We supply distribution boards and sell spares to panel builders. We want our own cylindrical cartridge fuse link for 32 A cable circuits, to fit the holders already installed at our customers.

1. A one-shot fuse link, class gG to IEC 60269, rated 32 A at 500 V AC, 50 Hz.
2. It fits standard 14 x 51 holders. The two metal contacts are 14.3 ±0.1 mm across and at most 13.8 mm long each. Overall length is 51 mm, +0.6/−1. Only the metal contacts may touch the holder's clips.
3. It works either way round.
4. It carries 40 A for one hour, and opens within one hour at 51.2 A.
5. The current that melts it in 0.1 s lies between 200 and 350 A.
6. It breaks a prospective fault current of 100 kA at 500 V. No flame, gas or loose parts may come out, because people work near open boards.
7. It gives off no more than 5 W at 32 A, so that closely packed holders stay cool.
8. A blown link may stay in a live holder for weeks. It must go on insulating at 500 V, with at least 14 mm along the outside surface between the contacts.
9. It is used in indoor boards. After ten years in store or in service the contacts must not have tarnished badly or cracked.
10. We expect to buy 1,000,000 a year. The factory cost should be no more than €0.40 each, material included.

# The design

**Three currents, two ways to open**

The brief asks for a slow opening at 51.2 A, a melt in 0.1 s at 200 to 350 A, and a break at 100 kA. Copper melts at 1083 °C, and a conductor that reaches this at 51.2 A is hard to combine with low loss. So I treat the slow overload and the short circuit as separate problems on one conductor.

For the short circuit I assume a gas pressure of 2 MPa inside. The holder fixes the outside: 14.3 mm across and 51 mm long.

**A ceramic body packed with sand**

The body has to face an arc and then insulate for weeks. A moulded plastic body would be cheap, but its surface can char into a conducting track. I choose a steatite tube filled with dry quartz sand, which takes the arc's heat and fuses into an insulating mass.

The tube is 13 mm outside, 8 mm in the bore and 49.2 mm long. It stands about 0.6 mm below the contacts, so the clips touch only metal. The contacts leave 51 − 2 × 13.3 = 24.4 mm of bare ceramic against the 14 mm asked for, so the surface needs neither ribs nor glaze.

**A wide ribbon with short necks**

A plain wire of 0.12 mm² over about 49 mm has 7 milliohms cold. At 32 A that is 7.2 W, over the limit. A ribbon of 4.2 x 0.1 mm has 0.42 mm² and about 2 milliohms, and I narrow it only at short necks. Each row has one 1.5 mm hole and two edge notches of the same radius. That leaves two necks of 0.6 mm, or 0.12 mm² together.

The melting constant of copper is about 84,000 A²s/mm⁴. If all the heat stayed in the necks, they would melt in 0.1 s at 110 A. The full width would need 385 A. The real figure lies between, because the wide parts cool the necks, and samples must place it in the gate.

Silver is the usual alternative. The ribbon would hold 0.23 g of it, and at roughly €1 a gram that takes more than half the cost aim. I use copper.

**How many arcs in series**

I count on about 100 V for each arc in sand at the start. Four rows would give 400 V, below even the rms supply. Six give 600 V. They stand at a pitch of 6 mm and fill 31.5 mm of the 37 mm straight part.

The crest of 500 V AC is 707 V, so the arcs must lengthen before they can force the current down. They start 107 V short, which is the weakest point in the design. If the 100 kA tests show that they don't lengthen enough, the ribbon needs more rows at a closer pitch. The necks themselves are quick: a 100 kA fault rises at about 44 kA/ms, and they melt after roughly 0.12 ms, near 5 kA.

**Tin for the slow overload**

At 51.2 A I estimate about 400 °C in the middle, far too cool to melt copper. A 50 mg bead of tin lies right across the ribbon, from 0.5 to 3 mm off the middle, and runs into a row of necks. Tin melts at 232 °C and then dissolves the copper under it. At 40 A I estimate 180 °C, so it stays solid.

**Two caps at each end**

A single cap would have to close the sand and connect the ribbon in one stroke, with the last joint made blind on top of loose grains. I use two.

The inner cap goes on first. Its 6 mm opening has a flat side, over which the ribbon's tab is folded and welded in plain view. Sand goes in beside the ribbon. The outer cap then closes the opening and is the contact face.

The tab is 0.1 mm thick and sets a gap of that size between the two floors. Solder fills it over about 60 mm², which conducts and seals.

**Holding against the arc**

On the whole 12.68 mm seat, 2 MPa pushes with 250 N. The plated outer cap has 0.05 mm of interference on the inner one, a stretch of 0.37%, which is a little past yield. At 300 MPa in a 0.4 mm wall it squeezes with about 18 MPa. Over 7 mm of length, with friction of 0.15, that holds 0.8 kN between the caps, and about 0.7 kN passes on to the ceramic.

The inner cap's lip is also rolled into a groove in the tube. I estimate another 1 kN from it, to be proved by pull-off tests. The press fit's figures are for new caps before soldering. That heat and years under tension relax copper, so the grip that remains must be worked out, and the tests must include soldered and heat-aged links.

Brass would draw as well as copper, but it can season-crack under lasting hoop tension. Both caps are copper, from the same 0.4 mm strip.

**What each process asks for**

*Tube.* Extruded, cut and fired. Fired sizes stray by about 1%, or 0.065 mm a side, so only the ends are ground: 0.16 mm a side comes off for the seat. One plunge at each end makes chamfer, seat and groove.

*Caps.* Blanked and drawn in two steps, with an inside corner radius of two thicknesses. The inner cap's opening is pierced after drawing, and the cap stays bare for weld and solder. The outer cap gets 5 µm of nickel in a barrel against tarnish.

*Ribbon.* Pierced, notched, cranked and folded at one end in a progressive die. A 1.4 mm crank near each end takes up thermal growth and brings the necks onto the axis.

*Bought.* Tin wire, flux-coated Sn95Sb5 solder washers and dried, sieved sand.

**Order of assembly**

1. Gauge the tube. Push on both inner caps, with pilots that keep their flats in line, and roll in the lips.
2. Melt the tin onto the ribbon. Thread the ribbon through, fold the second tab and weld both.
3. Lay on the first solder washer, press on the first outer cap and heat that end by induction while the ram seats the cap on the tab.
4. Stand the link up, fill it with sand and vibrate it tight.
5. Brush the second land clean and close that end in the same way.
6. Measure resistance, weight and length.

**Check against the brief**

1. *Class gG, 32 A, 500 V:* to be tested; it takes items 4 to 6 and the standard's 5 s and 10 s gates as well.
2. *Holder fit:* met at the drawn sizes; scatter in production is to be tested. The contacts are 14.30 mm over the grip and 14.25 mm at the free rim, which leaves only 0.05 mm there for scatter. They are 13.3 mm long. Overall length is 51 mm, and 50.5 to 51.5 mm with the tube's scatter. The long side has only 0.1 mm in hand, which must also cover the nickel and the strip's scatter, hence the gauging. The tube's chamfer is 0.9 mm, because one of 0.6 mm would meet the inner cap's 0.8 mm corner radius by about 0.025 mm at each end and use up half of that 0.1 mm.
3. *Either way round:* met; both ends have the same contacts, and the tin lies only 1.75 mm off the middle.
4. *40 A and 51.2 A:* to be tested. My estimate holds for sand of 0.3 to 0.45 W/mK. At 0.5 the tin melts but may not eat through, so the necks must be confirmed with the sand that is bought.
5. *0.1 s gate:* to be tested.
6. *100 kA, nothing expelled:* to be tested, with the arc voltage as the main risk. The seats on the tube are dust-tight, not hermetic. Hot gas could pass them, so before release the 100 kA tests must show that none comes out; if any does, the caps must first be sealed to the tube. The model doesn't have this seal yet; a sealant that stands the soldering heat and the hot gas, and a place for it, would have to be worked out.
7. *Loss:* about 3.7 W by estimate (32² x 3.6 milliohms hot), to be confirmed by measurement.
8. *Insulation after opening:* the surface path is met, with 23.9 mm on the shortest tube. Weeks at 500 V are to be tested.
9. *Ten years:* copper and nickel serve it; to be tested.
10. *Cost:* not costed, so €0.40 isn't shown; material, processes and assembly must be priced before release. The copper ribbon, the shared cap strip and grinding only the tube's ends serve it.

design.py (build123d, millimetres) builds the pieces and their assembly, and ends with product, the parts list, where each made piece names the folder of its shop programs. Its other words: joins: how the copies of a body hold; order: each copy with the way it comes from, and how far; set: formed after fitting; yearly: how many are made in a year; spec: the ratings, loads, sizes and flows of such a product; tools: tool points with their payload; fills: oil, gas, sand, potting or vacuum in a vessel, not drawn.

FILE: design.py
"""Cylindrical fuse link 14 x 51, 32 A gG, 500 V AC."""
from math import pi, radians, tan

from build123d import *


# Outer caps: the contact faces of IEC 60269-2 size 14 x 51, 14.3 +-0.1 across and 51 +0.6 -1 over all
LENGTH = 51
CAP_D = 14.3  # plated and pressed on
CAP_L = 13.3
CAP_T = 0.4
CAP_R = 1.2
NICKEL = 0.005
GRIP = 0.05  # interference of the plated cap on the inner one, the only press fit at each end
OUTER_D = CAP_D - GRIP - 2 * NICKEL  # loose and bare

# Inner caps, from the same strip: they go onto the tube size for size and keep their diameter
INNER_D = CAP_D - 2 * (CAP_T + 2 * NICKEL)
INNER_L = 8.2  # to the lip; the outer cap grips on half a diameter of length
LIP_L = 1  # rolled into the tube's groove; holds both caps against the arc's pressure
LIP_ANGLE = 20
OPENING = 6  # passes the ribbon and the sand; the tab is folded over its flat side
OPENING_R = 0.3

# Tube: as fired, but for the two seats, on which the caps load it in compression
TUBE_D = 13
SEAT_D = INNER_D - 2 * CAP_T  # ground to +-0.01
BORE = 8
TUBE_CHAMFER = 0.9  # clears the inner cap's inside corner radius of 0.8
GROOVE_D = 12
GROOVE_FLOOR = 0.6
GROOVE_R = 1

# Element: six rows of necks of 0.12 mm2, about 2.8 milliohms cold and 3.7 W at 32 A
RIBBON_W = 4.2
RIBBON_T = 0.1
NECK_ROWS = 6
NECK_PITCH = 6
NECK_HOLE = 1.5
BEND_R = 0.15
CRANK = 1.4  # from the axis toward the flat side of the opening, to the ribbon's middle line; takes up thermal growth
CRANK_AT = 18.5
CRANK_ANGLE = 30
TAB_L = 3.2  # the second tab takes up the +-0.5 of the tube's fired length
FLAT_AT = CRANK + RIBBON_T / 2 + BEND_R

# Tin spot: a bead right across the ribbon that runs into a middle row of necks and dissolves them on overload
TIN_L = 2.5
TIN_H = 1
TIN_AT = (NECK_PITCH - TIN_L) / 2

# Places along the axis, from the middle of the link
FLOOR_AT = LENGTH / 2 - CAP_T  # the inside of the outer cap's end, which seats on the tab
LAND_AT = FLOOR_AT - RIBBON_T  # the inner cap's face, on which the tab is welded
TUBE_L = 2 * (LAND_AT - CAP_T)
GROOVE_AT = LAND_AT - INNER_L + CAP_T * tan(radians(LIP_ANGLE / 2))  # its edge toward the tube's end
SAND_LITRES = round(0.98 * pi * BORE**2 / 4 * TUBE_L / 1e6, 5)  # the bore less the element


def seat_line():
    """The ground outline (r, z) of one end of the tube: chamfer, seat and groove; the lip lies on the groove's first flank."""
    end, slope = TUBE_L / 2, tan(radians(LIP_ANGLE))
    seat, root = SEAT_D / 2, GROOVE_D / 2
    foot = GROOVE_AT - (seat - root) / slope
    heel = foot - GROOVE_FLOOR
    with BuildLine() as outline:
        FilletPolyline((seat - TUBE_CHAMFER, end), (seat, end - TUBE_CHAMFER), (seat, GROOVE_AT), (root, foot), (root, heel),
                       (TUBE_D / 2, heel - (TUBE_D / 2 - root) / slope), radius=GROOVE_R)
    return outline.wire()


def make_tube():
    seat = seat_line()
    with BuildPart() as tube:
        with BuildSketch(Plane.XZ):
            with BuildLine():
                add(seat)
                Polyline(seat @ 1, (TUBE_D / 2, 0), (BORE / 2, 0), (BORE / 2, TUBE_L / 2), seat @ 0)
            make_face()
            mirror(about=Plane.XZ)
        revolve(axis=Axis.Z)
    return tube.part


def cup(diameter, length):
    """A drawn cup with its floor on z = 0, open upward."""
    with BuildPart() as drawn:
        with BuildSketch():
            Circle(diameter / 2)
        extrude(amount=length)
        fillet(drawn.edges().sort_by(Axis.Z)[0], CAP_R)
        offset(amount=-CAP_T, openings=drawn.faces().sort_by(Axis.Z)[-1])
    return drawn.part


def opening():
    """A round hole with a flat side toward +y."""
    with BuildSketch() as hole:
        Circle(OPENING / 2)
        with Locations((0, FLAT_AT)):
            Rectangle(OPENING, OPENING, align=(Align.CENTER, Align.MIN), mode=Mode.SUBTRACT)
        fillet(hole.vertices(), OPENING_R)
    return hole.sketch


def make_outer_cap():
    return cup(OUTER_D, CAP_L)


def make_inner_cap(lip_angle=LIP_ANGLE):
    """The lip is straight until the cap has been pushed onto the tube."""
    with BuildPart() as cap:
        add(cup(INNER_D, INNER_L))
        with BuildSketch(Plane.XZ):
            with Locations((INNER_D / 2, INNER_L)):
                Rectangle(CAP_T, LIP_L, rotation=lip_angle, align=(Align.MAX, Align.MIN))
        revolve(axis=Axis.Z)
        extrude(opening(), amount=CAP_T, mode=Mode.SUBTRACT)
    return cap.part


def ribbon_corners():
    """Corners (x, z) of one half of the ribbon's middle line: crank, crank, fold, tip of the tab."""
    fold = LAND_AT + RIBBON_T / 2
    return [(CRANK_AT, 0), (CRANK_AT + CRANK / tan(radians(CRANK_ANGLE)), CRANK), (fold, CRANK), (fold, CRANK + TAB_L)]


def make_element(folded=True):
    """The ribbon along x. Its tab at +x is folded after threading."""
    half, radius = ribbon_corners(), BEND_R + RIBBON_T / 2
    corners = [(-x, z) for x, z in reversed(half)] + half
    if not folded:
        corners[-2:] = [(half[-1][0] + TAB_L - (2 - pi / 2) * radius, CRANK)]
    with BuildPart() as element:
        with BuildLine(Plane.XZ) as middle:
            FilletPolyline(corners, radius=radius)
        tip_x, tip_z = corners[0]
        with BuildSketch(Plane.XY.offset(tip_z)):
            with Locations((tip_x, 0)):
                Rectangle(RIBBON_T, RIBBON_W)
        sweep(path=middle.wire())
        with BuildSketch():
            with GridLocations(NECK_PITCH, RIBBON_W / 2, NECK_ROWS, 3):
                Circle(NECK_HOLE / 2)
        extrude(amount=RIBBON_T, both=True, mode=Mode.SUBTRACT)
    return element.part


def make_tin_spot():
    """Tin wire as it lies once melted on, with the row of necks at its +x edge."""
    with BuildPart() as spot:
        with BuildSketch(Plane.XZ):
            with BuildLine():
                crown = ThreePointArc((-TIN_L / 2, 0), (0, TIN_H), (TIN_L / 2, 0))
                Line(crown @ 1, crown @ 0)
            make_face()
        extrude(amount=RIBBON_W / 2, both=True)
        with Locations((TIN_L / 2, 0)), GridLocations(0, RIBBON_W / 2, 1, 3):
            Hole(NECK_HOLE / 2)
    return spot.part


def make_joint_solder():
    """A solder washer as it lies once melted: between the two caps' floors, all round the opening and the tab."""
    with BuildPart() as solder:
        with BuildSketch():
            Circle(INNER_D / 2 - CAP_R)
            add(opening(), mode=Mode.SUBTRACT)
            Rectangle(RIBBON_W, CRANK + TAB_L, align=(Align.CENTER, Align.MIN), mode=Mode.SUBTRACT)
        extrude(amount=RIBBON_T)
    return solder.part


if __name__ == "__main__":
    outer_cap, inner_cap, solder = make_outer_cap(), make_inner_cap(), make_joint_solder()
    centre = Pos(0, 0, OUTER_D / 2)  # the link lies on its caps, along y
    ends = [centre * Rot(Z=turn) * Rot(X=90) for turn in (180, 0)]  # z points inward from the near and the far end, y up
    ribbon = centre * Rot(Z=90)
    assembly = Compound(children=[
        ends[0] * make_tube(),  # Tube-1
        *[end * Pos(Z=-LAND_AT) * inner_cap for end in ends],  # Inner cap
        ribbon * make_element(),  # Element-1
        ribbon * Pos(TIN_AT, 0, RIBBON_T / 2) * make_tin_spot(),  # Tin spot-1
        *[end * Pos(Z=-FLOOR_AT) * solder for end in ends],  # Joint solder
        *[end * Pos(Z=-LENGTH / 2) * outer_cap for end in ends],  # Outer cap
    ])

NEAR, FAR = [0, -1, 0], [0, 1, 0]
product = {
    "name": "Cylindrical fuse link 14x51, 32 A gG, 500 V",
    "yearly": 1000000,
    "pieces": {
        "Tube": {"folder": "tube", "material": "ceramic steatite", "finish": "white ceramic"},
        "Outer cap": {"folder": "outer_cap", "material": "copper ETP", "finish": "nickel"},  # in hoop tension for life; copper does not season-crack
        "Inner cap": {"folder": "inner_cap", "material": "copper ETP", "finish": "copper", "set": True},
        "Element": {"folder": "element", "material": "copper ETP", "finish": "copper", "set": True},
        "Tin spot": {"bought": "solder wire Sn99.9", "material": "tin", "finish": "tin", "grams": 0.05},
        "Joint solder": {"bought": "solder preform Sn95Sb5, flux coated", "material": "tin", "finish": "tin", "grams": 0.05},  # conducts and seals
    },
    "joins": [
        ["Tube-1", "Inner cap-1", "crimp"],  # the lip is rolled into the groove all round
        ["Tube-1", "Inner cap-2", "crimp"],
        ["Tin spot-1", "Element-1", "solder"],  # melted on
        ["Element-1", "Inner cap-1", "weld"],  # resistance spot welds, both tungsten electrodes from outside
        ["Element-1", "Inner cap-2", "weld"],
        ["Inner cap-1", "Outer cap-1", "press"],
        ["Inner cap-2", "Outer cap-2", "press"],
        ["Joint solder-1", "Inner cap-1", "solder"],  # melted by induction through the outer cap, while the ram seats it on the tab
        ["Joint solder-1", "Outer cap-1", "solder"],
        ["Joint solder-2", "Inner cap-2", "solder"],
        ["Joint solder-2", "Outer cap-2", "solder"],
    ],
    "fills": [{"in": "Tube-1", "of": "quartz sand", "litres": SAND_LITRES}],  # neither drawn nor a step of the order
    "order": [
        {"put": ["Tube-1"]},
        {"put": ["Inner cap-1"], "from": NEAR, "travel": 10},  # pilots in the openings keep the two flats in line
        {"put": ["Inner cap-2"], "from": FAR, "travel": 10},
        {"group": "ribbon", "steps": [{"put": ["Element-1"]}, {"put": ["Tin spot-1"], "from": [0, 0, 1], "travel": 10}]},
        {"put": ["@ribbon"], "from": NEAR, "travel": 60},  # then the far tab is folded over the flat and both are welded
        {"put": ["Joint solder-1"], "from": NEAR, "travel": 10},
        {"put": ["Outer cap-1"], "from": NEAR, "travel": 20},
        {"put": ["Joint solder-2"], "from": FAR, "travel": 10},  # after the sand is vibrated in at this end and the land is brushed
        {"put": ["Outer cap-2"], "from": FAR, "travel": 20},
    ],
    "spec": {
        "size": [CAP_D, LENGTH, CAP_D], "grams": 23,
        "volts": 500, "amps": 32, "hz": 50, "ka": 100, "watts_lost": 3.7,  # ka is the aim; only a type test proves it
        "mates": [["Outer cap-1", "fuse 14x51"], ["Outer cap-2", "fuse 14x51"]],
        "swap": {"pull": [0, 0, 1], "grip": "Tube-1", "live": False, "tools": False},
    },
}
